**Background**

A group of technical colleges runs shared robotics labs. Students there learn mapping, navigation and image processing on real machines. The group needs a small tracked teaching robot with a lidar and a camera. Its own technicians keep the fleet running, so worn parts have to be quick to reach and replace.

**Goals**

- Carry a 4 kg payload on top, and offer fixing holes there for students' own accessories.
- Reach at least 0.7 m/s on a level floor with the payload.
- Turn on the spot with the payload on vinyl and short carpet, in bursts of a few seconds.
- Run for 7 h on one charge at 0.45 m/s, with an average draw of 10 W.
- Measure distances all round, out to 25 m. A payload 50 mm tall must not block the view.
- Give a forward colour picture. The camera is set by hand anywhere from 20° up to 45° down, and stays there while driving.
- Cross cables and door sills 10 mm high, with 15 mm of clearance between the tracks.
- Without payload, take floor edges of 3 mm without a hard knock to the sensors.
- Let a technician change a track, a wheel or a drive motor with hand tools.

**Constraints**

- Volume: 500 machines a year.
- Storage bay: 300 mm long, 300 mm wide, 250 mm high, with nothing removed from the robot.
- Mass: under 3 kg without payload.
- Supply: nominal 12 V battery, charged without taking it out.
- Computer: the labs' existing single-board computer, 103 x 84 mm and 28 mm high, with four M2.5 fixings on 86 x 58 mm. It takes 5 V, 10 W at peak, and its ports lie along one long edge.
- Environment: dry indoor rooms, 10 to 35 °C, with dust and carpet fluff.

The designer's answer:

**What the floor and the payload ask**

1. *Loads.* I budget 2.54 kg for the robot. With payload that is 6.54 kg, or 64 N. Over eight road wheels it is 8.0 N each. On a sill, one wheel may briefly carry all 64 N.

2. *Turning sets the drive, not straight running.* With a friction of 0.8, a ground run of 141 mm and tracks 226 mm apart, each track needs 0.8 × 64 × 141 / (4 × 226) = 8.0 N. At the sprocket's 22.6 mm pitch radius that is 0.18 N m.

**Track layout and drive**

3. *Raised ends.* Four road wheels a side stand on the floor. The sprocket in front and the idler behind are lifted. If both end wheels stood on the floor, the ground run would be about 214 mm and turning would need 0.27 N m. The raised sprocket also holds the track about 29 mm above the floor in front, so it meets a 10 mm sill on a slope.

4. *One gearmotor a side.* I choose a 37 mm, 12 V, 4 W unit with a 30:1 gearbox, rated 0.1 N m, with 0.44 N m at the controller's 2.7 A limit. A motor rated for 0.18 N m would be carried all day for a load that lasts seconds. Fifteen teeth at 9.4 mm pitch draw in 141 mm a turn, so 430 rpm unloaded gives 1.01 m/s at 12 V and 0.93 m/s at 11.1 V.

5. *Sprocket.* Two 1.9 mm toothed discs stand 22 mm apart on four spacers. An aluminium hub carries them on the motor shaft. The floor of its bore stops on the shaft's end, which lines the teeth up with the track.

6. *Track.* Bought acetal links, 62 a side and 40 mm wide, on steel pins. The last pin closes or opens the loop.

**Keeping floor edges away from the sensors**

7. *Sprung arms.* Fixed axles are simpler, but any edge under a wheel would lift the frame directly. Each road wheel therefore has a 19 mm arm that moves 3° down and 19° up from the empty ride height. That lets the wheel rise 4.6 mm.

8. *Two plates per arm.* The wheel overhangs. A single bearing would have to hold it against 64 × 22.6 = about 1,450 N mm, and one row of balls takes hardly any tilting. Two plates straddle the frame with bearings 11.8 mm apart. The outer one then carries 2.9 times the wheel load, 187 N at the 64 N worst case, and a little more once the arm is on its upper stop. Bearings of 6 x 10 x 3 mm would stand 9.8 mm apart and see 219 N, slightly over their static rating of 218 N, with no reserve for such a hit. I therefore take 6 x 13 x 5 mm, which bear about 440 N.

9. *Springs and stops.* An open-wound spring of 1.27 N/mm gives 4 N at the wheel when empty, 8 N at 10° with the payload and 11.3 N at the upper stop. A spacer between the plates runs in a curved slot in the frame and ends the travel. More travel would bring neighbours together: a fully raised wheel clears a hanging one ahead of it by 1.0 mm.

10. *One wheel for road and idler.* Two 38 mm discs stand 18 mm apart, and the track's guide horns run between them. All ten wheels are alike apart from the axle, so they share spare discs and bearings. The idler axle clamps in a slot with 6 mm of adjustment.

**A body that opens for repair**

11. *Folded sheet.* A moulded shell would need large tools for 500 sets a year. Instead, a 1.9 mm aluminium deck carries two side frames below and two walls above. A 2.28 mm top plate closes the shell. With 40 N at mid-span its weakest line sees 40 × 192 / 4 / 113 mm³ = 17 MPa, against a yield of about 190 MPa.

12. *Battery below, boards above.* Behind the motors there is room between the two rows of springs, so the battery hangs there in a tray. A 7 mm foam pad pressed into a 5 mm gap holds it. The deck is left for the computer and controller.

**A clear view**

13. *Lidar on a 31 mm riser.* Placed straight on the plate, its head would start 24 mm up and a 50 mm payload would block it. On the riser it starts 55 mm up.

14. *Camera on a friction hinge.* Wave washers and a lock nut on one long M4 screw hold the tilt without a knob.

**Power and leads**

15. *Supply.* An 11.1 V, 7 Ah pack holds 78 Wh. The controller makes 5.1 V at 3 A for the computer, which feeds both sensors by USB. A separate switch cuts the motor supply. A small switch is hard to hit in a hurry, so a red latching stop button on the left wall does the same. Its contact is in series with the switch, so a broken lead stops the motors too.

16. *Leads.* There are eight. Those from below pass one grommet. The camera lead has a loose bow before its first clip, as slack for the tilt. The lidar lead drops through a slot in the top plate.

**Making**

- Deck, frames, walls, top plate, tray and sprocket discs: aluminium 5052-H32, laser-cut, folded where needed, anodised except for the frames and tray, which stay bare. Inside bend radius is one thickness.
- Wheel discs (10,000 a year) and arm plates (8,000): the same alloy, stamped in progressive dies. Bearing seats are reamed afterwards.
- Riser in S235, camera feet and bracket in DC01: laser-cut, bent or curled, painted.
- Turned: brass pivot sleeves, 6061-T6 hubs and spring posts, stainless 303 axles. Posts and axles come from hexagon bar, so a spanner can hold them.
- Springs are coiled, the foam pad is die-cut, and the controller is a four-layer board.
- Bought: tracks, gearmotors with encoders, bearings, spacers, battery, computer, lidar, camera, stop button and fasteners.

**Assembly and service**

1. Fit the deck with clinch nuts, studs, grommet, pad, posts and camera.
2. On each frame build the arms and springs, then motor, sprocket and wheels. Lay the track, push in its last pin, and set and clamp the idler.
3. Bolt both running gears under the deck, then the battery tray.
4. Fit controller and computer, and plug in the leads.
5. Screw on the walls, the left one with its stop button, and plug in the button's lead. Then screw on the top plate with riser and lidar.

To change a track, slacken the idler screw from the open rear and push out a pin. With the track open, a road wheel comes off with its axle after one screw; until then the guide horns between its discs hold it. A motor needs track and sprocket off first, because the sprocket covers its screws.

**Check against the brief**

- Payload 4 kg: met for strength on a level floor. All 64 N on one wheel at a sill puts 187 N on a pivot bearing that bears about 440 N; the hit itself is to be tested. Placed 39 mm behind the middle of the ground run, it adds 39 × 39 × 65.6 / 19,100 = 5.2 N to each rear wheel. That makes 13 N, so the rear arms rest on their stops. Heavy loads belong close behind the lidar.
- Accessory holes: met, 32 free ones of 3 mm.
- 0.7 m/s laden: to be tested; 0.93 m/s unloaded at 11.1 V.
- Turning on the spot: to be tested. 0.18 N m is under the 0.44 peak but above the 0.1 rating, and its roughly 1.1 A is what the resettable fuse holds. Long turning will heat the motors or trip the fuse. If short bursts trip it too, a larger one must be fitted.
- 7 h: met with a new pack, 78 Wh / 10 W = 7.8 h, but missed once it has lost a tenth of its capacity. It must be replaced by then, or a larger one found. With the computer constantly at 10 W it falls to about 5 h.
- 25 m all round over a 50 mm payload: view met, 25 m rated and 55 mm clear. But a payload 39 mm back tilts the scan by 5.2 mm in 131 mm, or 2.3°, so it meets the floor within 6 m behind the robot: range missed there. Stiffer springs have to be worked out.
- Forward colour picture: met. Camera tilt: range met, 24° up and 55° down. Its hold while driving is to be tested.
- 10 mm sills: to be tested. Clearance of 15 mm: met, 17.5 mm under the arm ends.
- 3 mm edges, empty: to be tested. The wheel can rise 4.6 mm from the level ride height, but there is no damper.
- Repairs with hand tools: met; times to be tested.
- Storage bay: met, 272 x 266 x 225 mm. Mass: not shown yet, as the pieces add up to an estimated 2.84 kg against my budget of 2.54 kg, which makes the laden loads above 5% higher; to be confirmed on the scale with guards fitted, and sheet lightened if it reaches 3 kg.
- 12 V supply: met with an 11.1 V pack of that class. Charging in place: met, the socket faces the open rear. Computer: met, M2.5 posts on 86 x 58 mm and, with both sensors, 2.4 A of the 3 A.
- 500 a year: the stamping dies have still to be costed.
- Dust, carpet fluff and 35 °C: to be tested.

Weak spots still open: the sprocket overhangs 23 mm on the gearbox's own bush, whose permitted side load must be asked of the maker. The payload slackens the track by an estimated 2.4 mm; if teeth skip, the idler needs a spring. Bearings have shields only, so fluff needs cleaning out; if it gets in, they must be sealed ones. The gravest: a track can draw in a student's finger at the sprocket, and the stop button only helps afterwards. Protection there is missed. Before release each sprocket must get a screwed-on guard that keeps fingers out of the track's run-on, which is at the top when driving forward and at the bottom when reversing. The idler draws in the other way round and needs one too. The guards' shape has still to be worked out: a raised first wheel comes within 3.4 mm of the sprocket, which leaves no room for a wall between them, and the track also runs in under the nose, 3.5 mm from the sheet. The guards must be light too, with 0.16 kg left below 3 kg. The model doesn't have them. Turning the stop button back restores the motor supply, so a drive command that still stands would start the tracks again. Before release the controller must also sense the cut and keep the motors off until a new command comes.

design.py (build123d, millimetres) builds the pieces and their assembly, and ends with product, the parts list, where each made piece names the folder of its shop programs. Its other words: bodies: what moves as one, the first standing still; joins: how the copies of a body hold; joints: a tree, each at 0 in the pose drawn; stops: copies that meet at the end of a range; couples: gears, screws, belts and cables; rolls: how it runs on the floor; springs: their two ends; cables: drawn only; order: each copy with the way it comes from, and how far; show: about six seconds of the product at work; along: threaded on before the wire is fixed; carries: the load of its use; yearly: how many are made in a year; spec: the ratings, loads, sizes and flows of such a product; drives: what moves each axis; tools: tool points with their payload; tolerances: datums, sizes and fits that matter, by piece. Part 1 of 2:

FILE: design.py
"""Tracked teaching robot with lidar and camera. +x is the rear, -y the left side, z up."""
from math import acos, asin, atan2, cos, degrees, dist, hypot, pi, radians, sin, tan, tau

from build123d import *


# Sheet and holes
SHEET, PLATE, THIN = 1.9, 2.28, 1.21  # stock gauges; the inside radius of each fold is one thickness, that of the hinge's curls half its bore
BEND = 2 * SHEET  # outside radius of a bend
M25_HOLE, M3_HOLE, CLINCH_HOLE, STUD_HOLE = 2.9, 3.4, 4.2, 3
M3_CLOSE, M4_CLOSE = 3.2, 4.2  # where the screw also locates
WASHER_3, WASHER_4 = 0.5, 0.8  # ISO 7089
LOOSE_HOLE = 4  # for an M3 whose place depends on a bend
LEFT, RIGHT = SIDES = (-1, 1)
SIDE_NAME = {LEFT: "left", RIGHT: "right"}

# Deck
DECK_Z, DECK_HALF, DECK_FRONT, DECK_REAR = 94.5, 105.5, -107.5, 116.5
BROW, BROW_ANGLE, NOSE, NOSE_ANGLE = 21.5, 30, 29.5, 62  # the two facets of the nose
NOSE_CORNER, NOTCH_DEPTH, NOTCH_TOP, NOTCH_MOUTH = (9, 11), 10, 28, 32
VENT_W, VENT_Y, VENT_DOWN, VENT_DROP = 3.5, (68, 50), (7.5, 16), 8.5
DECK_OPENING, DECK_OPENING_SIZE = (-55, 0), (36, 14)
GROMMET_AT, GROMMET_HOLE, GROMMET_BORE = (-40, -58), 18, 14

# Shell
TOP_Z = 157.5
WALL_H = TOP_Z - PLATE - DECK_Z
WALL_X, WALL_TOP_X, WALL_KNEE, FLANGE = (-106, 116), (-83, 92), 28.5, 19
SHELL_SCREW_Y, WALL_SCREW_X, TOP_SCREW_X = 96, (-92, 102), (-69, 80)
WALL_SLOT_W, WALL_SLOT_FOOT, WALL_SLOTS = 8.5, 18.5, ((-43, 18), (-25, 28), (-7, 28))
WINDOW_X, WINDOW_Z = (27, 91, 107), (22.5, 42.5)
TOP_X, TOP_RECESS, TOP_EAR_Y = (-82, 91), 6, 85
TRIMMER_HOLE = (26.5, 21)
TOP_GRID = ((-62, 80), (73, 80), (80.5, 35), (-61, 31.5), (-51, 31.5), (-64.5, 21), (-55.5, 21), (-58.5, 14.5), (-22.5, 35),
            (-23, 20.5), (-18, 14), (-2, 12.5), (10, 14), TRIMMER_HOLE, (24.5, 35), (33.5, 35))  # accessory holes, on both sides
TOP_GRID_D, TOP_SINK_HOLE, TOP_SINK_D = 3, 3.6, 6.72

# Running gear
TRACK_Y, FRAME_Y = 113, 86  # middle of a track; outer face of a frame
SPROCKET = (-107.3, 53)
WHEEL_D, WHEEL_Z, WHEEL_1_X, WHEEL_STEP = 38, 24.5, -63.3, 43.7
WHEEL_X = [WHEEL_1_X + k * WHEEL_STEP for k in range(4)]
IDLER_SLOT_X, IDLER_Z, IDLER_ADJUST = 108, 52, 3
WHEEL_PHASE = (66, 53, 43, 100, 78)
WHEEL_GAP, WHEEL_SCREW_R, SPACER_ANGLES, WINDOW_R = 18, 9.4, (0, 120, 240), (9.2, 15)
BEARING_D = 10
WHEEL_BEARING = BEARING_BORE, BEARING_W, BEARING_FLANGE, BEARING_LIP = 5, 4, 11.6, 0.8  # MF105ZZ
BEARING_SEAT, SEAT_MOUTH = BEARING_D - 0.01, BEARING_D + 0.6  # undersize reamer and lead-in
WHEEL_HALF = WHEEL_GAP / 2 + SHEET + BEARING_LIP  # over the bearings
AXLE_FLATS, AXLE_COLLAR, JOURNAL_PLAY, END_FLOAT = 7.9, 6.8, 0.02, 0.5  # hexagon bar for an 8 mm spanner
JOURNAL_D = BEARING_BORE - JOURNAL_PLAY
JOURNAL = 2 * WHEEL_HALF + END_FLOAT
JOURNAL_Y = TRACK_Y - WHEEL_HALF
TEETH, TOOTH_TIP_R, TOOTH_FLANK, SEAT_R = 15, 24, 35, 2.1
SPROCKET_GAP, SPROCKET_SCREW_R, SPROCKET_SCREW_ANGLES, INDEX_R = 22, 8, (45, 135, 225, 315), 15
HUB_D, HUB_L, HUB_PILOT_D, HUB_PILOT_L, HUB_VENT, SET_SCREW_Z = 22, 9, 9.5, 8, 3, -4.5
HUB_Y = TRACK_Y - SPROCKET_GAP / 2 - SHEET
FRAME_FOOT, FRAME_FRONT, FRAME_REAR, FRAME_TAIL_Z, LOBE_R = 37.3, -128.5, 120, 44, 10
FRAME_TOP = DECK_Z - SHEET
TABS, TAB_W, TAB_SCREW_Y, TAB_EDGE = ((-63, -27), (52, 86)), 17, 75.5, 8
TAB_SCREW_X = [x for x0, x1 in TABS for x in (x0 + TAB_EDGE, x1 - TAB_EDGE)]

# Suspension; angles run from +x toward +z. An arm is two plates, one on each side of the frame, with a ball bearing in each:
ARM_L, ARM_ANGLE, ARM_R, EYE_R = 19, 232, 7, 9.5
ARM_TRAVEL = DROOP, BUMP = -3, 19  # from where the empty robot rides; a wheel on its bump stop clears the hanging one ahead of it
TAIL_L, TAIL_ANGLE, TAIL_R, STOP_D, STOP_SLOT_W = 18, 80, 5, 6, 7
PIVOT_BEARING = PIVOT_BORE, PIVOT_W, PIVOT_FLANGE, PIVOT_LIP, PIVOT_D = 6, 5, 15, 1.1, 13  # F686ZZ, about 440 N static
PIVOT_SEAT = PIVOT_D - 0.01
ARM_GAP, SPACER_D, RING_L, PIVOT_HOLE = 10, 8, 3, 6.2  # bought spacers
ARM_IN = FRAME_Y - SHEET - RING_L - PIVOT_W + PIVOT_LIP  # an arm's inboard face
ARM_OUT = ARM_IN + 2 * PLATE + ARM_GAP  # and its outboard face
SLEEVE_D, SLEEVE_BORE, SLEEVE_FLANGE_D, SLEEVE_FLANGE = PIVOT_BORE - JOURNAL_PLAY, 4.1, 11, 1.3
SLEEVE_OUT = ARM_OUT + PIVOT_LIP + END_FLOAT - FRAME_Y  # the outer bearing floats on the sleeve
SLEEVE_IN = SHEET + PIVOT_W + 2 * RING_L - 1  # it ends inside the second ring, so that the nut clamps the inner bearing
PIVOT_NUT_Y = ARM_IN - PIVOT_LIP - RING_L - WASHER_4
ANCHOR, SPARE_HOLE = (-24.5, 42.5), (7.5, 42.5)  # from the pivot
POST_FLATS, POST_D, POST_NECK, GROOVE_W, GROOVE_1, POST_HEAD = 5.5, 4.8, 3, 1.5, 9, 1.3
GROOVES = (GROOVE_1, GROOVE_1 + FRAME_Y - SHEET - ARM_IN)  # the first on an arm, the second on the frame
POST_HEX_L, POST_L = GROOVE_1 - GROOVE_W / 2, GROOVES[1] + GROOVE_W / 2 + POST_HEAD
# Open-wound, so without initial tension: 1.27 N/mm. At the wheel it gives 2.8 N on the droop stop, 4 N as drawn (2.8 N of weight,
# the rest keeps the track taut), 8 N at 10 degrees (with the 4 kg payload) and 11.3 N on the bump stop.
SPRING_D, SPRING_WIRE, SPRING_COILS, SPRING_STRETCH = 7.2, 0.9, 21, 2.4  # full loops, 5.4 inside, that pass over a post's head
SPRING_Y = ARM_IN - GROOVE_1

# Track
PITCH, LINKS, GROUND_LINKS, TRACK_W = 9.4, 62, 15, 40
TRACK_SAG = 3  # of the top run, to which the idler is set with the robot standing empty: about 4 N of tension
KNUCKLE_R, KNUCKLE_PLAY, WEB_OUT, RIB_H, RIB_X, RIB_RAMP = 2, 0.2, 1.9, 3.5, (2.2, 4.6), 3
TIGHT_KNUCKLES, FREE_KNUCKLES = ((0, 4), (8.8, 15.2)), ((4.2, 8.6), (15.4, 19))  # across half the link
TOOTH_WINDOW, TOOTH_ROOM = (10.6, 13.4), 2.1
HORN_Y, HORN_H, PIN_D, PIN_L = 7.4, 4.5, 1.5, 39
PITCH_R = PITCH / 2 / sin(pi / TEETH)

# Gearmotor: 37 mm gearbox, six M3 on a 31 circle, 6 mm D shaft
GEARBOX_D, GEARBOX_L, CAN_D, CAN_L, ENCODER_D, ENCODER_L = 37, 23, 33, 25, 35, 14
SHAFT_D, SHAFT_FLAT, SHAFT_L, SHAFT_OFFSET, BOSS_D, BOSS_L, MOTOR_PCD = 6, 2.5, 21, 7, 12, 6, 31
MOTOR_L, MOTOR_Y, ENCODER_SOCKET = GEARBOX_L + CAN_L + ENCODER_L, FRAME_Y - SHEET, 10
HUB_FLOOR, HUB_UNREAMED = MOTOR_Y + SHAFT_L - HUB_Y, (SHAFT_D - 0.2, 0.5)  # the floor of the hub's bore stops on the shaft's end

# Lidar and riser
LIDAR_X, LIDAR_D, LIDAR_H, HEAD_D, HEAD_H, LUG_ANGLE = -35, 52, 24, 34, 12.5, 148
RISER_H, RISER_R, RING_D, RING_BORE, LEG_W, LEG_ANGLES = 31, 25, 35, 25.5, 6.6, (0, 120, 240)
RING_SCREW_R, LEG_TIP_R, LIDAR_SCREW_R, LIDAR_SOCKET = 16, 6, 10, (12, 9)  # lidar's holes and socket
LIDAR_Z = TOP_Z + RISER_H

# Camera, from its hinge
HINGE_BORE, CURL = 4.3, 285
HINGE_X, HINGE_Z = -98, DECK_Z + SHEET + HINGE_BORE / 2
CAMERA_W, CAMERA_H, CAMERA_T, LENS_L, LENS_D = 47, 38, 16.5, 12, 25
CAMERA_BACK, CAMERA_MID, CAMERA_SCREW_Y, CAMERA_SOCKET_Z = 13.5, 23.2, 14, -8
BRACKET_W, WAVE_GAP, FOOT_W, FOOT_L, FOOT_SCREW_X = 45, 0.5, 11.5, 23, (9, 18.5)
BRACKET_TOP, BRACKET_CORNER = CAMERA_MID + CAMERA_H / 2, 2
FOOT_Y = BRACKET_W / 2 + WAVE_GAP + FOOT_W / 2

# Electrics
STAND_H = 12
STAND_Z = DECK_Z + STAND_H
COMPUTER_AT, COMPUTER_HOLES, COMPUTER_X, COMPUTER_Y, COMPUTER_FLOOR = (19, 39), (58, 86), (-46, 38), (-49, 54), 5.5
USB_Y, USB_Z, DC_JACK = (-2, 16), (9.1, 17.6), (-33, 12.5)  # ports
BOARD_AT, BOARD_SIZE, BOARD_HOLES, BOARD_CORNER, BOARD_T = (53.5, -48), (85, 64), (77, 56), 3, 1.6
BOARD_Z = STAND_Z + BOARD_T
MOTOR_SOCKETS, BATTERY_SOCKET, POWER_SOCKET, USB_SOCKET = ((-38.5, -10), (-38.5, 11)), (-27.5, -27.5), (31, 15), (26, 28.6)
DISPLAY_AT, RADIO_AT = (-8.5, 27.5), (6.5, 27.5)
HEADER_PITCH, DISPLAY_PINS, RADIO_PINS = 2.54, 4, 6  # unlike counts, so that the two modules cannot change places
TRIMMER_AT = (TRIMMER_HOLE[0] - BOARD_AT[0], -TRIMMER_HOLE[1] - BOARD_AT[1])  # set through the top plate
XH6, XH2, XT30, ZH4 = (17.4, 5.8, 7), (7.4, 5.8, 7), (10.2, 5.2, 10), (7.5, 3.5, 4.5)  # JST and Amass shells
XH3, ESTOP_SOCKET = (9.9, 5.8, 7), (-14, -27.5)  # three pins, so that it cannot change places with the power plug
ESTOP_AT, ESTOP_D, ESTOP_DEPTH, ESTOP_HEAD, ESTOP_NUT = (-66, 38), 16, 28, (30, 22), (20, 6)  # emergency stop, on the left wall
CLIPS, CLIP_SIZE, CLIP_Z = ((-19, 64), (40, 68)), 12, 3.2
SHELL_WALL, PLUG_GRIP, PLUG_TIGHT = 0.7, 3, 0.03
BATTERY_X, BATTERY_SIZE, CHARGE_Y = 21, (80, 114, 20), 42  # six cells of 18.5 x 65.3 abreast, and 12 behind them for board and socket
PAD_X, PAD_SIZE, PAD_CORNER, PAD_HOLE, PAD_T, PAD_GAP = 19, (40, 90), 3, 9, 7, 5
TRAY_W, TRAY_PLAY, TRAY_FLANGE, TRAY_LIP, TRAY_LIP_W, TRAY_SCREW_Y = 60, 2, 17, 12, 24, 20  # the lips pass between the spring posts
TRAY_H = SHEET + BATTERY_SIZE[2] + PAD_GAP
TRAY_X, TRAY_Y = (size / 2 + TRAY_PLAY + SHEET for size in BATTERY_SIZE[:2])
TRAY_SCREW_X = TRAY_X + 9
TRAY_Z = FRAME_TOP - TRAY_H

LOW = (Align.CENTER, Align.CENTER, Align.MIN)
HIGH = (Align.CENTER, Align.CENTER, Align.MAX)


def polar(r, angle, about=(0, 0)):
    return about[0] + r * cos(radians(angle)), about[1] + r * sin(radians(angle))


def corners_of(size, about=(0, 0)):
    return [(about[0] + i * size[0] / 2, about[1] + j * size[1] / 2) for i in (-1, 1) for j in (-1, 1)]


def rounded(corners):
    """A face from corners (x, y) or (x, y, radius)."""
    face = Face(Wire.make_polygon([c[:2] for c in corners]))
    for x, y, *radius in corners:
        if radius:
            face = face.fillet_2d(radius[0], [face.vertices().sort_by_distance((x, y, 0))[0]])
    return face if face.normal_at().Z > 0 else -face


def bent(path, t):
    """The section of a sheet that lies t thick to the left of path, bent to an inside radius of t."""
    ways = [atan2(b[1] - a[1], b[0] - a[0]) for a, b in zip(path, path[1:])]
    near, far = [], []
    for (x, y), before, after in zip(path, ways[:1] + ways, ways + ways[-1:]):
        turn = (after - before + pi) % tau - pi
        other = polar(t / cos(turn / 2), degrees(before + turn / 2) + 90, (x, y))
        radii = ((2 * t,), (t,)) if turn > 0 else ((t,), (2 * t,)) if turn < 0 else ((), ())
        near.append((x, y, *radii[0]))
        far.append((*other, *radii[1]))
    return rounded(near + far[::-1])


def curled(t, start, sweep):
    """The section of a hinge knuckle round the origin."""
    inner, outer = ([polar(r, start + f * sweep) for f in (0, 0.5, 1)] for r in (HINGE_BORE / 2, HINGE_BORE / 2 + t))
    arcs = [Edge.make_three_point_arc(*inner), Edge.make_three_point_arc(*outer)]
    return Face(Wire(arcs + [Edge.make_line(inner[k], outer[k]) for k in (0, 2)]))


PIVOTS = [polar(-ARM_L, ARM_ANGLE, (x, WHEEL_Z)) for x in WHEEL_X]
TAILS = [polar(TAIL_L, TAIL_ANGLE, p) for p in PIVOTS]
ANCHORS = [(x + ANCHOR[0], z + ANCHOR[1]) for x, z in PIVOTS]
SPRING_SPAN = dist(TAILS[0], ANCHORS[0])
SPRING_ANGLE = degrees(atan2(ANCHORS[0][1] - TAILS[0][1], ANCHORS[0][0] - TAILS[0][0]))
SPRING_L = SPRING_SPAN + POST_NECK + SPRING_WIRE  # to the loops' wire centres; seated on a neck, a loop keeps the coils 3.9 from the post's axis
MOTOR_HOLES = [polar(MOTOR_PCD / 2, a, (SPROCKET[0], SPROCKET[1] + SHAFT_OFFSET)) for a in range(0, 360, 60)]
FRAME_SCREWS = [(x, s * TAB_SCREW_Y) for s in SIDES for x in TAB_SCREW_X]
WALL_SCREWS, TOP_SCREWS = ([(x, s * SHELL_SCREW_Y) for s in SIDES for x in row] for row in (WALL_SCREW_X, TOP_SCREW_X))
RING_SCREWS = [polar(RING_SCREW_R, a, (LIDAR_X, 0)) for a in LEG_ANGLES]
FOOT_SCREWS = [(HINGE_X + x, s * FOOT_Y) for s in SIDES for x in FOOT_SCREW_X]
TRAY_STUDS = corners_of((2 * TRAY_SCREW_X, 2 * TRAY_SCREW_Y), (BATTERY_X, 0))
BOARD_POSTS, COMPUTER_POSTS = corners_of(BOARD_HOLES, BOARD_AT), corners_of(COMPUTER_HOLES, COMPUTER_AT)
BROW_END = polar(BROW, 180 + BROW_ANGLE, (DECK_FRONT, 0))
NOSE_END = polar(NOSE, 180 + NOSE_ANGLE, BROW_END)


# ---------------------------------------------------------------- the run of the track
def aim(pin, centre, r):
    """The way of a link from pin that keeps a circle on its left: along the tangent, or as a chord once it is there. To a point it sags."""
    far = dist(pin, centre)
    if r == 0:
        aside = -4 * TRACK_SAG * (far - PITCH) / (IDLER_SLOT_X - SPROCKET[0]) ** 2
    else:
        aside = asin(r / far) if far**2 - r**2 > PITCH**2 else acos((far**2 + PITCH**2 - r**2) / (2 * far * PITCH))
    return atan2(centre[1] - pin[1], centre[0] - pin[0]) - aside


def wrap(pin, rounds, links):
    """The next pins of a taut track that leaves the ground at pin and turns left round each (centre, radius)."""
    pins, way = [], 0
    for _ in range(links):
        way += min((aim(pin, *circle) - way + 0.2) % tau - 0.2 for circle in rounds)
        pins.append(pin := polar(PITCH, degrees(way), pin))
    return pins


def track_run():
    """All pins of one track, and where the idler stands in its slot when the track is taut."""
    reach, middle = hypot(WHEEL_D / 2 + KNUCKLE_R, PITCH / 2), sum(WHEEL_X) / 4
    last_wheel = ((WHEEL_X[-1], WHEEL_Z), reach)
    ground = [(middle + (k - GROUND_LINKS / 2) * PITCH, RIB_H) for k in range(GROUND_LINKS + 1)]
    rear_corner = wrap(ground[-1], [last_wheel], 1)[0]
    corner = (2 * middle - rear_corner[0], rear_corner[1])
    span, slope_links = dist(corner, SPROCKET), 5
    first = degrees(atan2(corner[1] - SPROCKET[1], corner[0] - SPROCKET[0])
                    - acos((span**2 + PITCH_R**2 - (slope_links * PITCH) ** 2) / (2 * span * PITCH_R)))
    seated = [polar(PITCH_R, first - k * 360 / TEETH, SPROCKET) for k in range(6, -1, -1)]
    slope = [tuple(a + (b - a) * k / slope_links for a, b in zip(seated[-1], corner)) for k in range(1, slope_links + 1)]
    front = seated + slope + ground
    low, high = IDLER_SLOT_X - IDLER_ADJUST, IDLER_SLOT_X + IDLER_ADJUST
    while high - low > 1e-6:
        idler_x = (low + high) / 2
        rear = wrap(ground[-1], [last_wheel, ((idler_x, IDLER_Z), reach), (seated[0], 0)], LINKS - len(front))
        low, high = (low, idler_x) if dist(rear[-1], seated[0]) > PITCH else (idler_x, high)
    return front + rear, idler_x, first


PINS, IDLER_X, SEAT_ANGLE = track_run()
LINK_ANGLES = [degrees(atan2(b[1] - a[1], b[0] - a[0])) for a, b in zip(PINS, PINS[1:] + PINS[:1])]
SPROCKET_PHASE = SEAT_ANGLE + 3.5 * 360 / TEETH  # a tooth points this way
AXLES = [(x, WHEEL_Z) for x in WHEEL_X] + [(IDLER_X, IDLER_Z)]


# ---------------------------------------------------------------- sheet metal
def deck_cutouts():
    with BuildSketch() as cuts:
        with Locations(WALL_SCREWS):
            Circle(CLINCH_HOLE / 2)
        with Locations(FRAME_SCREWS):
            Circle(LOOSE_HOLE / 2)
        with Locations(BOARD_POSTS):
            Circle(M3_HOLE / 2)
        with Locations(TRAY_STUDS):
            Circle(STUD_HOLE / 2)
        with Locations(COMPUTER_POSTS):
            Circle(M25_HOLE / 2)
        with Locations(FOOT_SCREWS):
            SlotCenterToCenter(1, M3_HOLE, rotation=90)  # the feet find their place when the hinge is tight
        with Locations(DECK_OPENING):
            SlotOverall(*DECK_OPENING_SIZE, rotation=90)
        with Locations(GROMMET_AT):
            Circle(GROMMET_HOLE / 2)
    return cuts.sketch


def nose_cutouts():
    """What is cut from the lower facet; x runs down it from the crease."""
    with BuildSketch() as cuts:
        edge = [(NOSE, -NOTCH_MOUTH, 3), (NOSE - NOTCH_DEPTH, -NOTCH_TOP, 3)]
        corner = [(NOSE - NOSE_CORNER[1], -DECK_HALF, 15), (NOSE, NOSE_CORNER[0] - DECK_HALF, 5)]
        half = [(0, -DECK_HALF), *corner, *edge]
        with Locations((NOSE / 2 + 1, 0)):
            Rectangle(NOSE + 2, 2 * DECK_HALF)
        add(rounded(half + [(x, -y, *r) for x, y, *r in half[::-1]]), mode=Mode.SUBTRACT)
        for s in SIDES:
            for down in VENT_DOWN:
                SlotCenterPoint((down + VENT_DROP / 2, s * sum(VENT_Y) / 2), (down, s * VENT_Y[0]), VENT_W)
    return cuts.sketch


def make_deck():
    nose = Plane((BROW_END[0], 0, BROW_END[1]), x_dir=(-cos(radians(NOSE_ANGLE)), 0, -sin(radians(NOSE_ANGLE))),
                 z_dir=(-sin(radians(NOSE_ANGLE)), 0, cos(radians(NOSE_ANGLE))))
    with BuildPart() as deck:
        with BuildSketch(Plane.XZ):
            add(bent([(DECK_REAR, 0), (DECK_FRONT, 0), BROW_END, NOSE_END], SHEET))
        extrude(amount=DECK_HALF, both=True)
        extrude(deck_cutouts(), amount=SHEET, dir=(0, 0, -1), mode=Mode.SUBTRACT)
        extrude(nose * nose_cutouts(), amount=SHEET, dir=-nose.z_dir, mode=Mode.SUBTRACT)
    return deck.part


def frame_web():
    """The upright plate of a side frame, up to where its tabs bend."""
    top, last = FRAME_TOP - BEND, PIVOTS[-1][0]
    stop_gap = degrees((STOP_SLOT_W - STOP_D) / 2 / TAIL_L)  # the stop spacer meets the slot's ends
    with BuildSketch() as web:
        add(rounded([(FRAME_FRONT, FRAME_FOOT, 14), (last, FRAME_FOOT), (last, FRAME_TAIL_Z), (FRAME_REAR, FRAME_TAIL_Z, 7),
                     (FRAME_REAR, 64, 8), (FRAME_REAR + 64 - top, top, 3), (-108, top, 3), (-122, 81, 8), (FRAME_FRONT, 69, 8)]))
        with Locations(PIVOTS):
            Circle(LOBE_R)
        fillet([v for v in web.vertices() if any(abs(dist((v.X, v.Y), p) - LOBE_R) < 1e-3 for p in PIVOTS)
                and min(abs(v.Y - FRAME_FOOT), abs(v.Y - FRAME_TAIL_Z)) < 1e-3], 1.5)
        with Locations(PIVOTS):
            Circle(PIVOT_HOLE / 2, mode=Mode.SUBTRACT)
        with Locations(ANCHORS + MOTOR_HOLES + [(x + SPARE_HOLE[0], z + SPARE_HOLE[1]) for x, z in PIVOTS[:3]]):
            Circle(M3_HOLE / 2, mode=Mode.SUBTRACT)
        with Locations(SPROCKET):
            Circle(BOSS_D / 2 + 0.15, mode=Mode.SUBTRACT)
        with Locations((IDLER_SLOT_X, IDLER_Z)):
            SlotCenterToCenter(2 * IDLER_ADJUST, 4.3, mode=Mode.SUBTRACT)
        for pivot in PIVOTS:
            ends = (TAIL_ANGLE - DROOP - stop_gap, TAIL_ANGLE, TAIL_ANGLE - BUMP + stop_gap)
            SlotArc(Edge.make_three_point_arc(*(polar(TAIL_L, a, pivot) for a in ends)), STOP_SLOT_W, mode=Mode.SUBTRACT)
    return web.sketch


def make_left_frame():
    with BuildPart() as frame:
        with BuildSketch(Plane.XZ):
            add(frame_web())
        extrude(amount=-SHEET)
        for x0, x1 in TABS:
            with BuildSketch(Plane.YZ.offset(x0)):
                add(bent([(TAB_W, FRAME_TOP), (0, FRAME_TOP), (0, FRAME_TOP - BEND - 1)], SHEET))
            extrude(amount=x1 - x0)
        with Locations([(x, FRAME_Y - TAB_SCREW_Y, FRAME_TOP) for x in TAB_SCREW_X]):
            Hole(CLINCH_HOLE / 2, SHEET)
    return frame.part


def make_right_frame():
    with BuildPart() as frame:
        add(mirror(make_left_frame(), Plane.XZ, mode=Mode.PRIVATE))
    return frame.part


def wall_cutouts(button):
    with BuildSketch() as cuts:
        if button:
            with Locations(ESTOP_AT):
                Circle(ESTOP_D / 2 + 0.1)
        for x, length in WALL_SLOTS:
            with Locations((x, WALL_SLOT_FOOT + length / 2)):
                SlotOverall(length, WALL_SLOT_W, rotation=90)
        add(rounded([(WINDOW_X[0], WINDOW_Z[0], 1), (WINDOW_X[2], WINDOW_Z[0], 1), (WINDOW_X[1], WINDOW_Z[1], 1), (WINDOW_X[0], WINDOW_Z[1], 1)]))
    return cuts.sketch


def wall_outline(foot, shoulder, top):
    """A wall seen from the side, from foot to top; the slants end at shoulder."""
    (x0, x1), (x2, x3) = WALL_X, WALL_TOP_X
    return [(x0, foot), (x1, foot), (x1, WALL_KNEE, 3), (x3, shoulder), (x3, top), (x2, top), (x2, shoulder), (x0, WALL_KNEE, 3)]


def make_left_wall(button=True):
    inset = DECK_HALF - SHELL_SCREW_Y
    with BuildPart() as wall:
        with BuildSketch(Plane.YZ.offset(WALL_X[0])):
            add(bent([(FLANGE, WALL_H), (0, WALL_H), (0, 0), (FLANGE, 0)], SHEET))
        extrude(amount=WALL_X[1] - WALL_X[0])
        with BuildSketch(Plane.XZ):
            add(rounded(wall_outline(0, WALL_H - BEND, WALL_H)))
        extrude(amount=-FLANGE, mode=Mode.INTERSECT)
        extrude(Plane.XZ * wall_cutouts(button), amount=SHEET, dir=(0, 1, 0), mode=Mode.SUBTRACT)
        with Locations([(x, inset, SHEET) for x in WALL_SCREW_X]):
            Hole(LOOSE_HOLE / 2, SHEET)
        with Locations([(x, inset, WALL_H) for x in TOP_SCREW_X]):
            Hole(CLINCH_HOLE / 2, SHEET)
    return wall.part


def make_right_wall():
    with BuildPart() as wall:
        add(mirror(make_left_wall(button=False), Plane.XZ, mode=Mode.PRIVATE))
    return wall.part


def top_plate_sketch():
    front, rear = TOP_X
    half = [(front + TOP_RECESS, -TOP_EAR_Y, 1.5), (front, -TOP_EAR_Y, 1.5), (front, -DECK_HALF, 2), (rear, -DECK_HALF, 3)]
    with BuildSketch() as plate:
        add(rounded(half + [(x, -y, r) for x, y, r in half[::-1]]))
        with Locations([(x, s * y) for x, y in TOP_GRID for s in SIDES] + [(20.5, 0)]):
            Circle(TOP_GRID_D / 2, mode=Mode.SUBTRACT)
        with Locations([(-14, s * 20.5) for s in SIDES]):
            SlotOverall(5.5, TOP_GRID_D, mode=Mode.SUBTRACT)
        with Locations([(81, s * 70) for s in SIDES]):
            Circle(7 / 2, mode=Mode.SUBTRACT)  # aerial sockets
        with Locations(RING_SCREWS):
            Circle(M3_HOLE / 2, mode=Mode.SUBTRACT)
        with Locations((LIDAR_X, 0)):
            SlotOverall(18, 11, mode=Mode.SUBTRACT)  # lidar lead
        with Locations((0.5, -66)):
            SlotOverall(36, 16, mode=Mode.SUBTRACT)
        with Locations((31.5, 0)):
            SlotOverall(28, 12, rotation=90, mode=Mode.SUBTRACT)
        with Locations((BOARD_AT[0] + DISPLAY_AT[0], -38)):
            RectangleRounded(16, 31, 1, mode=Mode.SUBTRACT)  # over the display
    return plate.sketch


def make_top_plate():
    with BuildPart() as plate:
        extrude(top_plate_sketch(), amount=PLATE)
        with Locations([(x, y, PLATE) for x, y in TOP_SCREWS]):
            CounterSinkHole(TOP_SINK_HOLE / 2, TOP_SINK_D / 2, counter_sink_angle=90)
    return plate.part


def make_battery_tray():
    reach, inner = TRAY_X - SHEET + TRAY_FLANGE, TRAY_H - SHEET
    with BuildPart() as tray:
        with BuildSketch(Plane.XZ):
            add(bent([(-reach, inner), (-TRAY_X, inner), (-TRAY_X, 0), (TRAY_X, 0), (TRAY_X, inner), (reach, inner)], SHEET))
        extrude(amount=TRAY_W / 2, both=True)
        with BuildSketch(Plane.YZ):
            add(bent([(-TRAY_Y, TRAY_LIP), (-TRAY_Y, 0), (TRAY_Y, 0), (TRAY_Y, TRAY_LIP)], SHEET))
        extrude(amount=TRAY_LIP_W / 2, both=True)
        with Locations(corners_of((2 * TRAY_SCREW_X, 2 * TRAY_SCREW_Y))):
            Hole(LOOSE_HOLE / 2)
    return tray.part


def make_riser():
    with BuildPart() as riser:
        Cylinder(RING_D / 2, SHEET, align=LOW)
        for angle in LEG_ANGLES:
            with BuildSketch(Plane.XZ.rotated((0, 0, angle))):
                add(bent([(0, 0), (RISER_R, 0), (RISER_R, RISER_H), (LEG_TIP_R, RISER_H)], SHEET))
            extrude(amount=LEG_W / 2, both=True)
        Cylinder(RING_BORE / 2, SHEET, align=LOW, mode=Mode.SUBTRACT)
        with Locations([(*polar(RING_SCREW_R, a), SHEET) for a in LEG_ANGLES]):
            Hole(3 / 2, SHEET)  # M3, 3.8 pitches in steel: tightened to 0.8 N m
        with Locations([(*polar(LIDAR_SCREW_R, a), RISER_H) for a in LEG_ANGLES]):
            Hole(M25_HOLE / 2, SHEET)
    return riser.part


def make_camera_foot():
    with BuildPart() as foot:
        with BuildSketch(Plane.XZ):
            add(curled(SHEET, -90, -CURL))
            with Locations((0, -HINGE_BORE / 2)):
                Rectangle(FOOT_L, SHEET, align=(Align.MIN, Align.MAX))
        extrude(amount=FOOT_W / 2, both=True)
        with Locations([(x, 0) for x in FOOT_SCREW_X]):
            Hole(3 / 2)  # M3, 3.8 pitches in steel: tightened to 0.8 N m
    return foot.part


def bracket_cutouts():
    """In the back plate: x across, y up from the hinge."""
    with BuildSketch() as cuts:
        with Locations([(s * CAMERA_SCREW_Y, CAMERA_MID) for s in SIDES]):
            Circle(M25_HOLE / 2)
        with Locations((0, CAMERA_MID + CAMERA_SOCKET_Z)):
            RectangleRounded(13, 9, 2)  # for the plug
    return cuts.sketch


def make_camera_bracket():
    with BuildPart() as bracket:
        with BuildSketch(Plane.XZ):
            add(curled(THIN, 90, CURL))
            add(bent([(0, HINGE_BORE / 2), (CAMERA_BACK + THIN, HINGE_BORE / 2), (CAMERA_BACK + THIN, BRACKET_TOP)], THIN))
        extrude(amount=BRACKET_W / 2, both=True)
        fillet(bracket.edges().filter_by(Axis.X).group_by(Axis.Z)[-1], BRACKET_CORNER)
        extrude(Plane.YZ.offset(CAMERA_BACK) * bracket_cutouts(), amount=THIN, dir=(1, 0, 0), mode=Mode.SUBTRACT)
    return bracket.part


PAD_HOLE_AT = (BOARD_POSTS[1][0] - PAD_X, -BOARD_POSTS[1][1])  # round the head of a board screw


def make_battery_pad():
    with BuildPart() as pad:
        with BuildSketch():
            RectangleRounded(*PAD_SIZE, PAD_CORNER)
            with Locations(PAD_HOLE_AT):
                Circle(PAD_HOLE / 2, mode=Mode.SUBTRACT)
        extrude(amount=PAD_T)
    return pad.part


# ---------------------------------------------------------------- running gear
ARM_AXLE, ARM_TAIL = polar(ARM_L, ARM_ANGLE), polar(TAIL_L, TAIL_ANGLE)


def arm_outline():
    flank = degrees(acos((EYE_R - ARM_R) / ARM_L))
    with BuildSketch() as outline:
        Circle(EYE_R)
        with Locations(ARM_AXLE):
            Circle(ARM_R)
        add(rounded([polar(EYE_R, ARM_ANGLE - flank), polar(ARM_R, ARM_ANGLE - flank, ARM_AXLE),
                     polar(ARM_R, ARM_ANGLE + flank, ARM_AXLE), polar(EYE_R, ARM_ANGLE + flank)]))
        SlotCenterPoint(polar(TAIL_L / 2, TAIL_ANGLE), (0, 0), 2 * TAIL_R)
        fillet(outline.vertices().sort_by_distance((*polar(EYE_R, TAIL_ANGLE), 0))[:2], 4)
    return outline.sketch


def make_suspension_arm():
    with BuildPart() as arm:
        extrude(arm_outline(), amount=PLATE)
        Hole(PIVOT_SEAT / 2)
        chamfer(arm.edges(Select.LAST).filter_by(GeomType.CIRCLE), (SEAT_MOUTH - BEARING_SEAT) / 2)  # the bearing goes in from either side
        with Locations(ARM_AXLE):
            Hole(M4_CLOSE / 2)
        with Locations(ARM_TAIL):
            Hole(M3_CLOSE / 2)
    return arm.part


def turned(profile):
    """A solid from (radius, z) corners round Z."""
    with BuildPart() as piece:
        with BuildSketch(Plane.XZ):
            add(rounded(profile))
        revolve(axis=Axis.Z)
    return piece.part


def make_pivot_sleeve():
    """Both journals of an arm; its flange bears on the outside of the frame at z = 0."""
    with BuildPart() as sleeve:
        Cylinder(SLEEVE_D / 2, SLEEVE_IN, align=HIGH)
        Cylinder(SLEEVE_D / 2, SLEEVE_OUT, align=LOW)
        chamfer(sleeve.edges().filter_by(GeomType.CIRCLE), 0.3)
        Cylinder(SLEEVE_FLANGE_D / 2, SLEEVE_FLANGE, align=LOW)
        Hole(SLEEVE_BORE / 2)
    return sleeve.part


POST_THREAD, POST_DRILL = 6, 7.5


def hexagon_bar(flats, length):
    """Hexagon bar that stands on z = 0, with the corners turned off that end."""
    with BuildPart() as bar:
        extrude(hexagon(flats), amount=length)
        Cone(flats / 2 - 0.1, flats / 2 - 0.1 + length, length, align=LOW, mode=Mode.INTERSECT)
    return bar.part


def make_spring_post():
    with BuildPart() as post:
        Cylinder(POST_D / 2, POST_L, align=LOW)
        chamfer(post.edges().group_by(Axis.Z)[-1], 0.3)
        add(hexagon_bar(POST_FLATS, POST_HEX_L))
        with BuildSketch(Plane.XZ):
            with Locations([(POST_NECK / 2, z) for z in GROOVES]):
                Rectangle(POST_D, GROOVE_W, align=(Align.MIN, Align.CENTER))
        revolve(axis=Axis.Z, mode=Mode.SUBTRACT)
        Cylinder(3 / 2, POST_THREAD, align=LOW, mode=Mode.SUBTRACT)  # M3
        Cylinder(2.5 / 2, POST_DRILL, align=LOW, mode=Mode.SUBTRACT)
    return post.part


def make_spring():
    with BuildPart() as spring:
        Cylinder(SPRING_D / 2, SPRING_L, align=LOW)
        Hole(SPRING_D / 2 - SPRING_WIRE)
    return spring.part


WHEEL_SHANK, IDLER_SHANK = JOURNAL_Y - ARM_OUT, JOURNAL_Y - FRAME_Y - WASHER_4
ROOT_THREAD, ROOT_DRILL, TIP_THREAD, TIP_DRILL, COLLAR_L = 6, 8, 7, 9, 1


def axle(shank):
    """A stepped axle with a hexagon shank and its shoulder at z = 0, tapped M4 at the root and M3 at the tip."""
    with BuildPart() as piece:
        Cylinder(JOURNAL_D / 2, JOURNAL, align=LOW)
        chamfer(piece.edges().group_by(Axis.Z)[-1], 0.3)
        Cylinder(AXLE_COLLAR / 2, COLLAR_L, align=HIGH)
        shank_bar = hexagon_bar(AXLE_FLATS, shank - COLLAR_L)
        with Locations((0, 0, -shank)):
            add(shank_bar)
            Cylinder(4 / 2, ROOT_THREAD, align=LOW, mode=Mode.SUBTRACT)
            Cylinder(3.3 / 2, ROOT_DRILL, align=LOW, mode=Mode.SUBTRACT)
        with Locations((0, 0, JOURNAL)):
            Hole(3 / 2, TIP_THREAD)
            Hole(2.5 / 2, TIP_DRILL)
    return piece.part


def make_wheel_axle():
    return axle(WHEEL_SHANK)


def make_idler_axle():
    return axle(IDLER_SHANK)


def wheel_window(angle):
    inner, outer = WINDOW_R
    return [(*polar(inner, angle - 17), 1.5), (*polar(outer - 0.6, angle - 23), 2), (*polar(outer + 0.4, angle), 9),
            (*polar(outer - 0.6, angle + 23), 2), (*polar(inner, angle + 17), 1.5)]


def make_wheel_disc():
    with BuildPart() as disc:
        with BuildSketch():
            Circle(WHEEL_D / 2)
            for angle in SPACER_ANGLES:
                add(rounded(wheel_window(angle + 60)), mode=Mode.SUBTRACT)
        extrude(amount=SHEET)
        with Locations((0, 0, SHEET)):
            CounterSinkHole(BEARING_SEAT / 2, SEAT_MOUTH / 2, counter_sink_angle=90)
        with PolarLocations(WHEEL_SCREW_R, 3):
            Hole(M3_CLOSE / 2)
    return disc.part


def sprocket_sketch():
    flank = radians(TOOTH_FLANK)
    with BuildSketch() as gap:
        Circle(SEAT_R)
        touch = (-SEAT_R * sin(flank), SEAT_R * cos(flank))
        mouth = polar(3.5, TOOTH_FLANK, touch)
        Polygon((touch[0], -touch[1]), (mouth[0], -mouth[1]), mouth, touch, align=None)
    with BuildSketch() as disc:
        Circle(TOOTH_TIP_R)
        with PolarLocations(PITCH_R, TEETH, 180 / TEETH):
            add(gap.sketch, mode=Mode.SUBTRACT)
        fillet([v for v in disc.vertices() if abs(hypot(v.X, v.Y) - TOOTH_TIP_R) < 1e-3 and abs(v.Y) > 1e-3], 0.8)
        with Locations([polar(SPROCKET_SCREW_R, a) for a in SPROCKET_SCREW_ANGLES]):
            Circle(M3_CLOSE / 2, mode=Mode.SUBTRACT)
        with Locations((-INDEX_R, 0)):
            Circle(2 / 2, mode=Mode.SUBTRACT)  # index hole that lines the teeth up
    return disc.sketch


def make_outer_sprocket_disc():
    with BuildPart() as disc:
        extrude(sprocket_sketch(), amount=SHEET)
    return disc.part


def make_inner_sprocket_disc():
    with BuildPart() as disc:
        extrude(sprocket_sketch(), amount=SHEET)
        Hole(HUB_PILOT_D / 2 + 0.1)
    return disc.part


def make_drive_hub():
    with BuildPart() as hub:
        Cylinder(HUB_D / 2, HUB_L, align=HIGH)
        Cylinder(HUB_PILOT_D / 2, HUB_PILOT_L, align=LOW)
        Hole(HUB_VENT / 2)
        with Locations((0, 0, -HUB_L)):
            Cylinder(HUB_UNREAMED[0] / 2, HUB_L + HUB_FLOOR, align=LOW, mode=Mode.SUBTRACT)
            Cylinder(SHAFT_D / 2, HUB_L + HUB_FLOOR - HUB_UNREAMED[1], align=LOW, mode=Mode.SUBTRACT)
        ends = hub.edges().filter_by(GeomType.CIRCLE).group_by(Axis.Z)
        chamfer(ends[0] + ends[-1].sort_by(SortBy.RADIUS)[-1:], 0.4)
        with Locations([polar(SPROCKET_SCREW_R, a) for a in SPROCKET_SCREW_ANGLES]):
            Hole(3 / 2)  # M3
        for way in ((1, 0, 0), (0, 1, 0)):
            with Locations(Plane((0, 0, SET_SCREW_Z), z_dir=way)):
                Cylinder(4 / 2, HUB_D, align=LOW, mode=Mode.SUBTRACT)  # M4
    return hub.part


def across(spans):
    """The spans of half a link, on both sides of its middle."""
    return [span for a, b in spans for span in ([(-b, b)] if a == 0 else [(a, b), (-b, -a)])]


def track_link():
    """One link of the track: its own pin at x = 0, the next at x = PITCH, the wheels at +z."""
    web = (KNUCKLE_R + KNUCKLE_PLAY, PITCH - KNUCKLE_R - KNUCKLE_PLAY)
    with BuildPart() as link:
        with BuildSketch(Plane.XZ):
            Polygon((web[0], KNUCKLE_R), (web[0], -WEB_OUT), (RIB_X[0] + 0.4, -RIB_H), (RIB_X[1] - 0.4, -RIB_H), (RIB_X[1], -WEB_OUT),
                    (web[1], -WEB_OUT), (web[1], KNUCKLE_R), align=None)
        extrude(amount=TRACK_W / 2, both=True)
        with BuildSketch(Plane.YZ):
            for s in SIDES:
                add(rounded([(s * TRACK_W / 2, -WEB_OUT - 0.3), (s * TRACK_W / 2, -RIB_H), (s * (TRACK_W / 2 - RIB_RAMP), -RIB_H)]))
        extrude(amount=PITCH, mode=Mode.SUBTRACT)
        with Locations([(PITCH / 2, s * sum(TOOTH_WINDOW) / 2, -TOOTH_ROOM) for s in SIDES]):
            Box(PITCH, TOOTH_WINDOW[1] - TOOTH_WINDOW[0], PITCH, align=LOW, mode=Mode.SUBTRACT)
        for y0, y1 in across([TIGHT_KNUCKLES[0], (TIGHT_KNUCKLES[1][0], TOOTH_WINDOW[0]), (TOOTH_WINDOW[1], TIGHT_KNUCKLES[1][1])]):
            with BuildSketch(Plane.XZ.offset(-y1)):
                Circle(KNUCKLE_R)
                Rectangle(sum(RIB_X) / 2, 2 * KNUCKLE_R, align=(Align.MIN, Align.CENTER))
            extrude(amount=y1 - y0)
        for y0, y1 in across([TOOTH_WINDOW]):
            with BuildSketch(Plane.XZ.offset(-y1)):
                Circle(KNUCKLE_R)  # the barrel that the teeth drive
            extrude(amount=y1 - y0)
        for y0, y1 in across(FREE_KNUCKLES):
            with BuildSketch(Plane.XZ.offset(-y1)):
                with Locations((PITCH, 0)):
                    Circle(KNUCKLE_R)
                with Locations((web[1], -WEB_OUT)):
                    Rectangle(PITCH - web[1], KNUCKLE_R + WEB_OUT, align=Align.MIN)
            extrude(amount=y1 - y0)
        for s in SIDES:
            for z, size in ((KNUCKLE_R, (4.6, 2.4)), (KNUCKLE_R + HORN_H, (1.8, 1.4))):
                with BuildSketch(Plane.XY.offset(z)):
                    with Locations((PITCH / 2, s * HORN_Y)):
                        Rectangle(*size)
            loft(ruled=True)
    return link.part


def make_track():
    link = track_link()
    with BuildPart() as track:
        add([Location((x, 0, z), (0, -angle, 0)) * link for (x, z), angle in zip(PINS, LINK_ANGLES)])
        with BuildSketch(Plane.XZ):
            with Locations(PINS):
                Circle(PIN_D / 2)
        extrude(amount=PIN_L / 2, both=True)
    return track.part


def make_controller_board():
    with BuildPart() as board:
        with BuildSketch():
            RectangleRounded(*BOARD_SIZE, BOARD_CORNER)
            with Locations(corners_of(BOARD_HOLES)):
                Circle(3.2 / 2, mode=Mode.SUBTRACT)
            with Locations(BATTERY_SOCKET), GridLocations(5, 0, 2, 1):
                Circle(1.8 / 2, mode=Mode.SUBTRACT)  # XT30 pins
        extrude(amount=BOARD_T)
    return board.part


# ---------------------------------------------------------------- standard parts
def hexagon(flats):
    with BuildSketch() as shape:
        RegularPolygon(flats / 2, 6, major_radius=False)
    return shape.sketch


def screw(head, d, length, key, key_depth):
    """head: its (radius, z) corners, from the shank outward and up."""
    top = head[-1][1]
    with BuildPart() as piece:
        add(turned([(0, -length), (0.39 * d, -length), (d / 2, 0.11 * d - length), *head, (0, top)]))
        extrude(Plane.XY.offset(top) * hexagon(key), amount=-key_depth, mode=Mode.SUBTRACT)
    return piece.part


def make_cap_screw(d, length):  # ISO 4762
    r, key = {3: (2.75, 2.5), 4: (3.5, 3)}[d]
    return screw([(d / 2, 0), (r, 0), (r, 0.9 * d), (0.9 * r, d)], d, length, key, 0.55 * d)


def make_button_screw(d, length):  # ISO 7380
    r, h, key = {2.5: (2.35, 1.4, 1.5), 3: (2.85, 1.65, 2), 4: (3.8, 2.2, 2.5)}[d]
    return screw([(d / 2, 0), (r, 0), (r, 0.15 * h), (0.7 * r, 0.8 * h, h), (0.45 * r, h)], d, length, key, 0.6 * h)


def make_countersunk_screw(length):  # ISO 10642 M3
    return screw([(1.5, -1.86), (TOP_SINK_D / 2, 0)], 3, length, 2, 1.3)


def make_set_screw(d, length):  # ISO 4026
    return screw([(d / 2, 0)], d, length, d / 2, 3)


def make_washer(bore, outside, thickness):
    with BuildPart() as washer:
        Cylinder(outside / 2, thickness, align=LOW)
        Hole(bore / 2)
    return washer.part


def make_lock_nut(d):  # ISO 10511
    flats, h = {3: (5.5, 4), 4: (7, 5)}[d]
    with BuildPart() as nut:
        extrude(hexagon(flats), amount=0.8 * d)
        with Locations((0, 0, 0.8 * d)):
            Cone(0.47 * flats, 0.4 * flats, h - 0.8 * d, align=LOW)
        Hole(d / 2)
    return nut.part


def make_clinch_nut():
    with BuildPart() as nut:
        Cylinder(6.3 / 2, 1.5, align=LOW)
        Cylinder(CLINCH_HOLE / 2, 0.9, align=HIGH)
        Hole(3 / 2)
    return nut.part


def make_spacer(d, length, stud=0):
    with BuildPart() as spacer:
        extrude(hexagon(4.7), amount=length)
        if stud:
            Cylinder(d / 2, stud, align=HIGH)
        with Locations((0, 0, length)):
            Hole(d / 2, 9 if stud else length)
    return spacer.part


def make_clinch_stud():
    return turned([(0, 0), (1.5, 0), (1.5, 9.7), (1.2, 10), (0, 10)])

def make_bearing_outer(bore, width, flange_d, lip, outside=BEARING_D):
    """With its shields, which lie below both faces; the flange bears at z = 0."""
    r, flange, inner, rim, back = outside / 2, flange_d / 2, 3.7, outside / 2 - 0.6, lip - width
    return turned([(inner, back + 0.3), (rim, back + 0.3), (rim, back), (r - 0.2, back), (r, back + 0.2), (r, 0), (flange, 0),
                   (flange, lip), (rim, lip), (rim, lip - 0.3), (inner, lip - 0.3)])


def make_bearing_inner(bore, width, flange_d, lip, outside=BEARING_D):
    return turned([(bore / 2, lip - width), (3.65, lip - width), (3.65, lip), (bore / 2, lip)])


def make_grommet():
    bore, seat, rim, lip = GROMMET_BORE / 2, GROMMET_HOLE / 2, GROMMET_HOLE / 2 + 1.5, 1.5
    return turned([(bore, -SHEET - lip, 1), (rim, -SHEET - lip, 1), (rim, -SHEET), (seat, -SHEET), (seat, 0), (rim, 0), (rim, lip, 1), (bore, lip, 1)])


def make_cable_clip():
    with BuildPart() as clip:
        with BuildSketch():
            RectangleRounded(CLIP_SIZE, CLIP_SIZE, 1.5)
        extrude(amount=1.5)
        with BuildSketch(Plane.YZ):
            with Locations((0, CLIP_Z)):
                Circle(2.6)
                Circle(1.55, mode=Mode.SUBTRACT)
                Rectangle(2.2, 3, align=(Align.CENTER, Align.MIN), mode=Mode.SUBTRACT)
        extrude(amount=2.5, both=True)
    return clip.part


# ---------------------------------------------------------------- bought units
def keyed(shell, tight=0):
    """The opening of a socket: one corner is cut off, so that its plug goes in one way only."""
    w, d = ((size + tight) / 2 - SHELL_WALL for size in shell[:2])
    return rounded([(-w, -d), (w, -d), (w, d - 0.8), (w - 0.8, d), (-w, d)])


def socket_depth(shell):
    return shell[2] - 1.5


def make_socket(shell):
    with BuildPart() as socket:
        Box(*shell, align=LOW)
        extrude(Plane.XY.offset(shell[2]) * keyed(shell), amount=-socket_depth(shell), mode=Mode.SUBTRACT)
    return socket.part


def make_plug(shell):
    with BuildPart() as plug:
        extrude(keyed(shell, PLUG_TIGHT), amount=-socket_depth(shell))
        Box(*shell[:2], PLUG_GRIP, align=LOW)
    return plug.part


def make_usb_plug(tongue, grip):
    with BuildPart() as plug:
        with BuildSketch():
            RectangleRounded(tongue[0], tongue[1] + PLUG_TIGHT, 1)
        extrude(amount=-tongue[2])
        with BuildSketch():
            RectangleRounded(*grip[:2], 2)
        extrude(amount=grip[2])
    return plug.part


USB_A, USB_A_GRIP, USB_C, USB_C_GRIP, USB_C_SHELL = (12, 4.5, 9), (15, 7.5, 20), (8.3, 2.5, 6), (11.5, 6, 17), (8.9, 3.2, 7.3)
DC_GRIP, ADAPTER_L, ADAPTER_SOCKET = 20, 30, 26


def make_usb_socket():
    with BuildPart() as socket:
        with BuildSketch(Plane.XZ):
            with Locations((0, USB_C_SHELL[1] / 2)):
                RectangleRounded(*USB_C_SHELL[:2], 1.2)
        extrude(amount=USB_C_SHELL[2] / 2, both=True)
        with BuildSketch(Plane.XZ.offset(-USB_C_SHELL[2] / 2)):
            with Locations((0, USB_C_SHELL[1] / 2)):
                RectangleRounded(*USB_C[:2], 1)
        extrude(amount=USB_C[2], mode=Mode.SUBTRACT)
    return socket.part


def make_dc_plug():  # barrel 5.5 x 2.1
    barrel = (5.5 + PLUG_TIGHT) / 2
    return turned([(0, -9), (barrel, -9), (barrel, 0), (4.5, 0), (4.5, DC_GRIP - 6), (2.5, DC_GRIP), (0, DC_GRIP)])


def make_emergency_stop():
    """Its collar bears on the outside of the wall at z = 0."""
    body, (head, top) = ESTOP_D / 2, ESTOP_HEAD
    return turned([(0, -ESTOP_DEPTH), (body, -ESTOP_DEPTH), (body, 0), (body + 1.5, 0), (body + 1.5, 10), (head / 2, 12), (head / 2, top, 3), (0, top)])


def make_lidar_adapter():
    with BuildPart() as adapter:
        with BuildSketch():
            RectangleRounded(USB_A[0], USB_A[1] + PLUG_TIGHT, 1)
        extrude(amount=-USB_A[2])
        Box(*USB_A[:2], 5, align=LOW)
        Box(15, 1.6, ADAPTER_L, align=LOW)
        with Locations((0, 0.8, 13)):
            Box(5, 2, 5)
        with Locations(Plane((0, 0.8, ADAPTER_SOCKET), x_dir=(1, 0, 0), z_dir=(0, 1, 0))):
            add(make_socket(ZH4))
    return adapter.part


def make_module(pins, size, part):
    """A small board on a pin header, with its glass or shield."""
    with BuildPart() as module:
        Box(pins * HEADER_PITCH, 2.5, 9, align=LOW)
        with Locations((0, 1.5 - size[1] / 2, 9)):
            Box(*size, align=LOW)
        with Locations((0, -size[1] / 2, 9 + size[2])):
            Box(*part, align=LOW)
    return module.part


def make_gearmotor():
    with BuildPart() as motor:
        with Locations((SHAFT_OFFSET, 0)):
            Cylinder(GEARBOX_D / 2, GEARBOX_L, align=HIGH)
            chamfer(motor.edges().filter_by(GeomType.CIRCLE), 0.6)
            Cylinder(CAN_D / 2, GEARBOX_L + CAN_L, align=HIGH)
            with PolarLocations(MOTOR_PCD / 2, 6, 30):
                Hole(3 / 2, 5.5)
        Cylinder(BOSS_D / 2, BOSS_L, align=LOW)
        Cylinder(SHAFT_D / 2 + 0.02, BOSS_L, align=LOW, mode=Mode.SUBTRACT)
    return motor.part


def make_motor_shaft():
    with BuildPart() as shaft:
        Cylinder(SHAFT_D / 2 - 0.01, SHAFT_L, align=LOW)
        chamfer(shaft.edges().group_by(Axis.Z)[-1], 0.7)
        with Locations((SHAFT_FLAT, 0, BOSS_L + 2)):
            Box(1, SHAFT_D, SHAFT_L, align=(Align.MIN, Align.CENTER, Align.MIN), mode=Mode.SUBTRACT)
    return shaft.part


def make_encoder():
    with BuildPart() as cap:
        Cylinder(ENCODER_D / 2, ENCODER_L, align=LOW)
        fillet(cap.edges().group_by(Axis.Z)[-1], 1.5)
        extrude(Location((ENCODER_SOCKET, 0, ENCODER_L), 90) * keyed(XH6), amount=-socket_depth(XH6), mode=Mode.SUBTRACT)
    return cap.part


def make_battery():
    with BuildPart() as pack:
        Box(*BATTERY_SIZE, align=LOW)
        fillet(pack.edges().filter_by(Axis.X), 8)
        with BuildSketch(Plane.YZ.offset(BATTERY_SIZE[0] / 2)):
            with Locations((CHARGE_Y, BATTERY_SIZE[2] / 2)):
                Circle(5.6 / 2)  # charging socket 5.5 x 2.1, facing the rear beside the tray
                Circle(2 / 2, mode=Mode.SUBTRACT)
        extrude(amount=-9, mode=Mode.SUBTRACT)
    return pack.part


def make_computer():
    (x0, x1), (y0, y1) = COMPUTER_X, COMPUTER_Y
    port = (Align.MAX, Align.CENTER, Align.MIN)
    with BuildPart() as computer:
        with BuildSketch():
            with Locations(((x0 + x1) / 2, (y0 + y1) / 2)):
                RectangleRounded(x1 - x0, y1 - y0, 2)
        extrude(amount=COMPUTER_FLOOR + 1)
        with Locations((x0 + 2, (y0 + y1) / 2, COMPUTER_FLOOR)):
            Box(x1 - x0, y1 - y0 - 4, 1, align=(Align.MIN, Align.CENTER, Align.MIN), mode=Mode.SUBTRACT)
        with Locations((-8, 0, COMPUTER_FLOOR)):
            Box(45, 70, 6, align=LOW)  # module
            Box(39, 59, 9, align=LOW)
            with GridLocations(0, 5.2, 1, 12):
                Box(39, 1.4, 22, align=LOW)  # heat sink
        with Locations((-2, y1 - 6, COMPUTER_FLOOR)):
            Box(51, 5, 8.5, align=LOW)  # 40-pin header
        for y, size in ((DC_JACK[0], (14, 9, 11)), (-19, (12, 16, 17)), (USB_Y[0], (17, 14.5, 16)), (USB_Y[1], (17, 14.5, 16)), (32, (21, 15, 13.5))):
            with Locations((x1, y, COMPUTER_FLOOR)):
                Box(*size, align=port)
        with BuildSketch(Plane.YZ.offset(x1)):
            with Locations([(y, z) for y in USB_Y for z in USB_Z]):
                RectangleRounded(*USB_A[:2], 1)
            with Locations(DC_JACK):
                Circle(5.5 / 2)
            with Locations((-19, 9.5), (-19, 18)):
                Rectangle(14, 4.5)  # HDMI and DisplayPort
            with Locations((32, 12)):
                Rectangle(11.7, 8)  # RJ45
        extrude(amount=-USB_A[2], mode=Mode.SUBTRACT)
        with Locations(corners_of(COMPUTER_HOLES)):
            Hole(M25_HOLE / 2)  # Jetson Nano pattern, 86 x 58
    return computer.part


def make_camera():
    """Its back is at z = 0 and it looks along +z; y is up."""
    with BuildPart() as camera:
        Box(CAMERA_W, CAMERA_H, CAMERA_T, align=LOW)
        fillet(camera.edges(), 1.3)
        lens, front = LENS_D / 2, CAMERA_T + LENS_L
        add(turned([(0, CAMERA_T), (lens + 1.5, CAMERA_T), (lens + 1.5, CAMERA_T + 2), (lens, CAMERA_T + 2.6), (lens, front - 0.8), (lens - 0.8, front),
                    (lens - 2, front), (lens - 2, front - 1.5), (6, front - 1.5), (5.5, front - 2.2), (3, front - 1.6), (0, front - 1.6)]))
        with Locations([(s * 5, CAMERA_H / 2, CAMERA_T / 2) for s in SIDES]):
            Box(2, 3, 7.5, mode=Mode.SUBTRACT)  # microphone slots
        with Locations([(s * CAMERA_SCREW_Y, 0) for s in SIDES]):
            Cylinder(2.5 / 2, 6, align=LOW, mode=Mode.SUBTRACT)  # M2.5 insert
        extrude(Plane((0, CAMERA_SOCKET_Z, 0), x_dir=(1, 0, 0), z_dir=(0, 0, -1)) * keyed(ZH4), amount=-socket_depth(ZH4), mode=Mode.SUBTRACT)
    return camera.part


def make_lidar_base():
    with BuildPart() as base:
        Cylinder(LIDAR_D / 2, LIDAR_H, align=LOW)
        fillet(base.edges().filter_by(GeomType.CIRCLE), 0.8)
        with BuildSketch():
            with Locations(Location(polar(LIDAR_D / 2 - 1.5, LUG_ANGLE), LUG_ANGLE)):
                RectangleRounded(10, 10, 2.5)  # lug
        extrude(amount=2.5)
        with Locations((0, 0, LIDAR_H)):
            Hole(6, 6)  # spindle
            with PolarLocations(20, 2, 135):
                Hole(2.3, 4)  # case screws
        with Locations([polar(LIDAR_SCREW_R, a) for a in LEG_ANGLES]):
            Cylinder(2.5 / 2, 6, align=LOW, mode=Mode.SUBTRACT)  # M2.5 insert
        extrude(Plane((*LIDAR_SOCKET, 0), x_dir=(1, 0, 0), z_dir=(0, 0, -1)) * keyed(ZH4), amount=-socket_depth(ZH4), mode=Mode.SUBTRACT)
    return base.part


def make_lidar_head():
    return turned([(0, -6), (5.97, -6), (5.97, 0.3), (HEAD_D / 2, 0.3), (HEAD_D / 2 - 0.4, HEAD_H, 0.8), (0, HEAD_H)])


# ---------------------------------------------------------------- places
def side(s, at, y, angle=0, inward=False):
    """A place on side s at (x, z), y from the middle; its z points outward or inward, its x along angle."""
    return Location(Plane((at[0], s * y, at[1]), x_dir=(cos(radians(angle)), 0, sin(radians(angle))), z_dir=(0, -s if inward else s, 0)))


def upright(at, z, angle=0):
    return Location((*at, z), (0, 0, angle))


def hanging(at, z):
    return Location((*at, z), (180, 0, 0))


def on_board(at):
    return BOARD_AT[0] + at[0], BOARD_AT[1] + at[1]


def rearward(x, y, z):
    return Location(Plane((x, y, z), x_dir=(0, 1, 0), z_dir=(1, 0, 0)))


WHEELS = [(s, at, phase) for s in SIDES for at, phase in zip(AXLES, WHEEL_PHASE)]
ARMS = [(s, k) for s in SIDES for k in range(4)]
DISC_Y = (TRACK_Y - WHEEL_GAP / 2, TRACK_Y + WHEEL_GAP / 2)
PIVOT_SEATS = [side(s, PIVOTS[k], y, inward=y < FRAME_Y) for s, k in ARMS for y in (ARM_IN, ARM_OUT)]
BEARING_SEATS = [side(s, at, TRACK_Y + way * (WHEEL_GAP / 2 + SHEET), inward=way < 0) for s, at, _ in WHEELS for way in (-1, 1)]
SPROCKET_SCREWS = [polar(SPROCKET_SCREW_R, SPROCKET_PHASE + a, SPROCKET) for a in SPROCKET_SCREW_ANGLES]
SET_SCREW_L = 8
SET_SCREWS = [(s, SPROCKET_PHASE - s * turn, tip) for s in SIDES for turn, tip in ((0, SHAFT_FLAT), (90, SHAFT_D / 2 - 0.01))]
HINGE, HINGE_END = (HINGE_X, HINGE_Z), FOOT_Y + FOOT_W / 2
CAMERA_X, CAMERA_Z = HINGE_X + CAMERA_BACK, HINGE_Z + CAMERA_MID
ENCODER_AT = (SPROCKET[0], SPROCKET[1] + SHAFT_OFFSET)
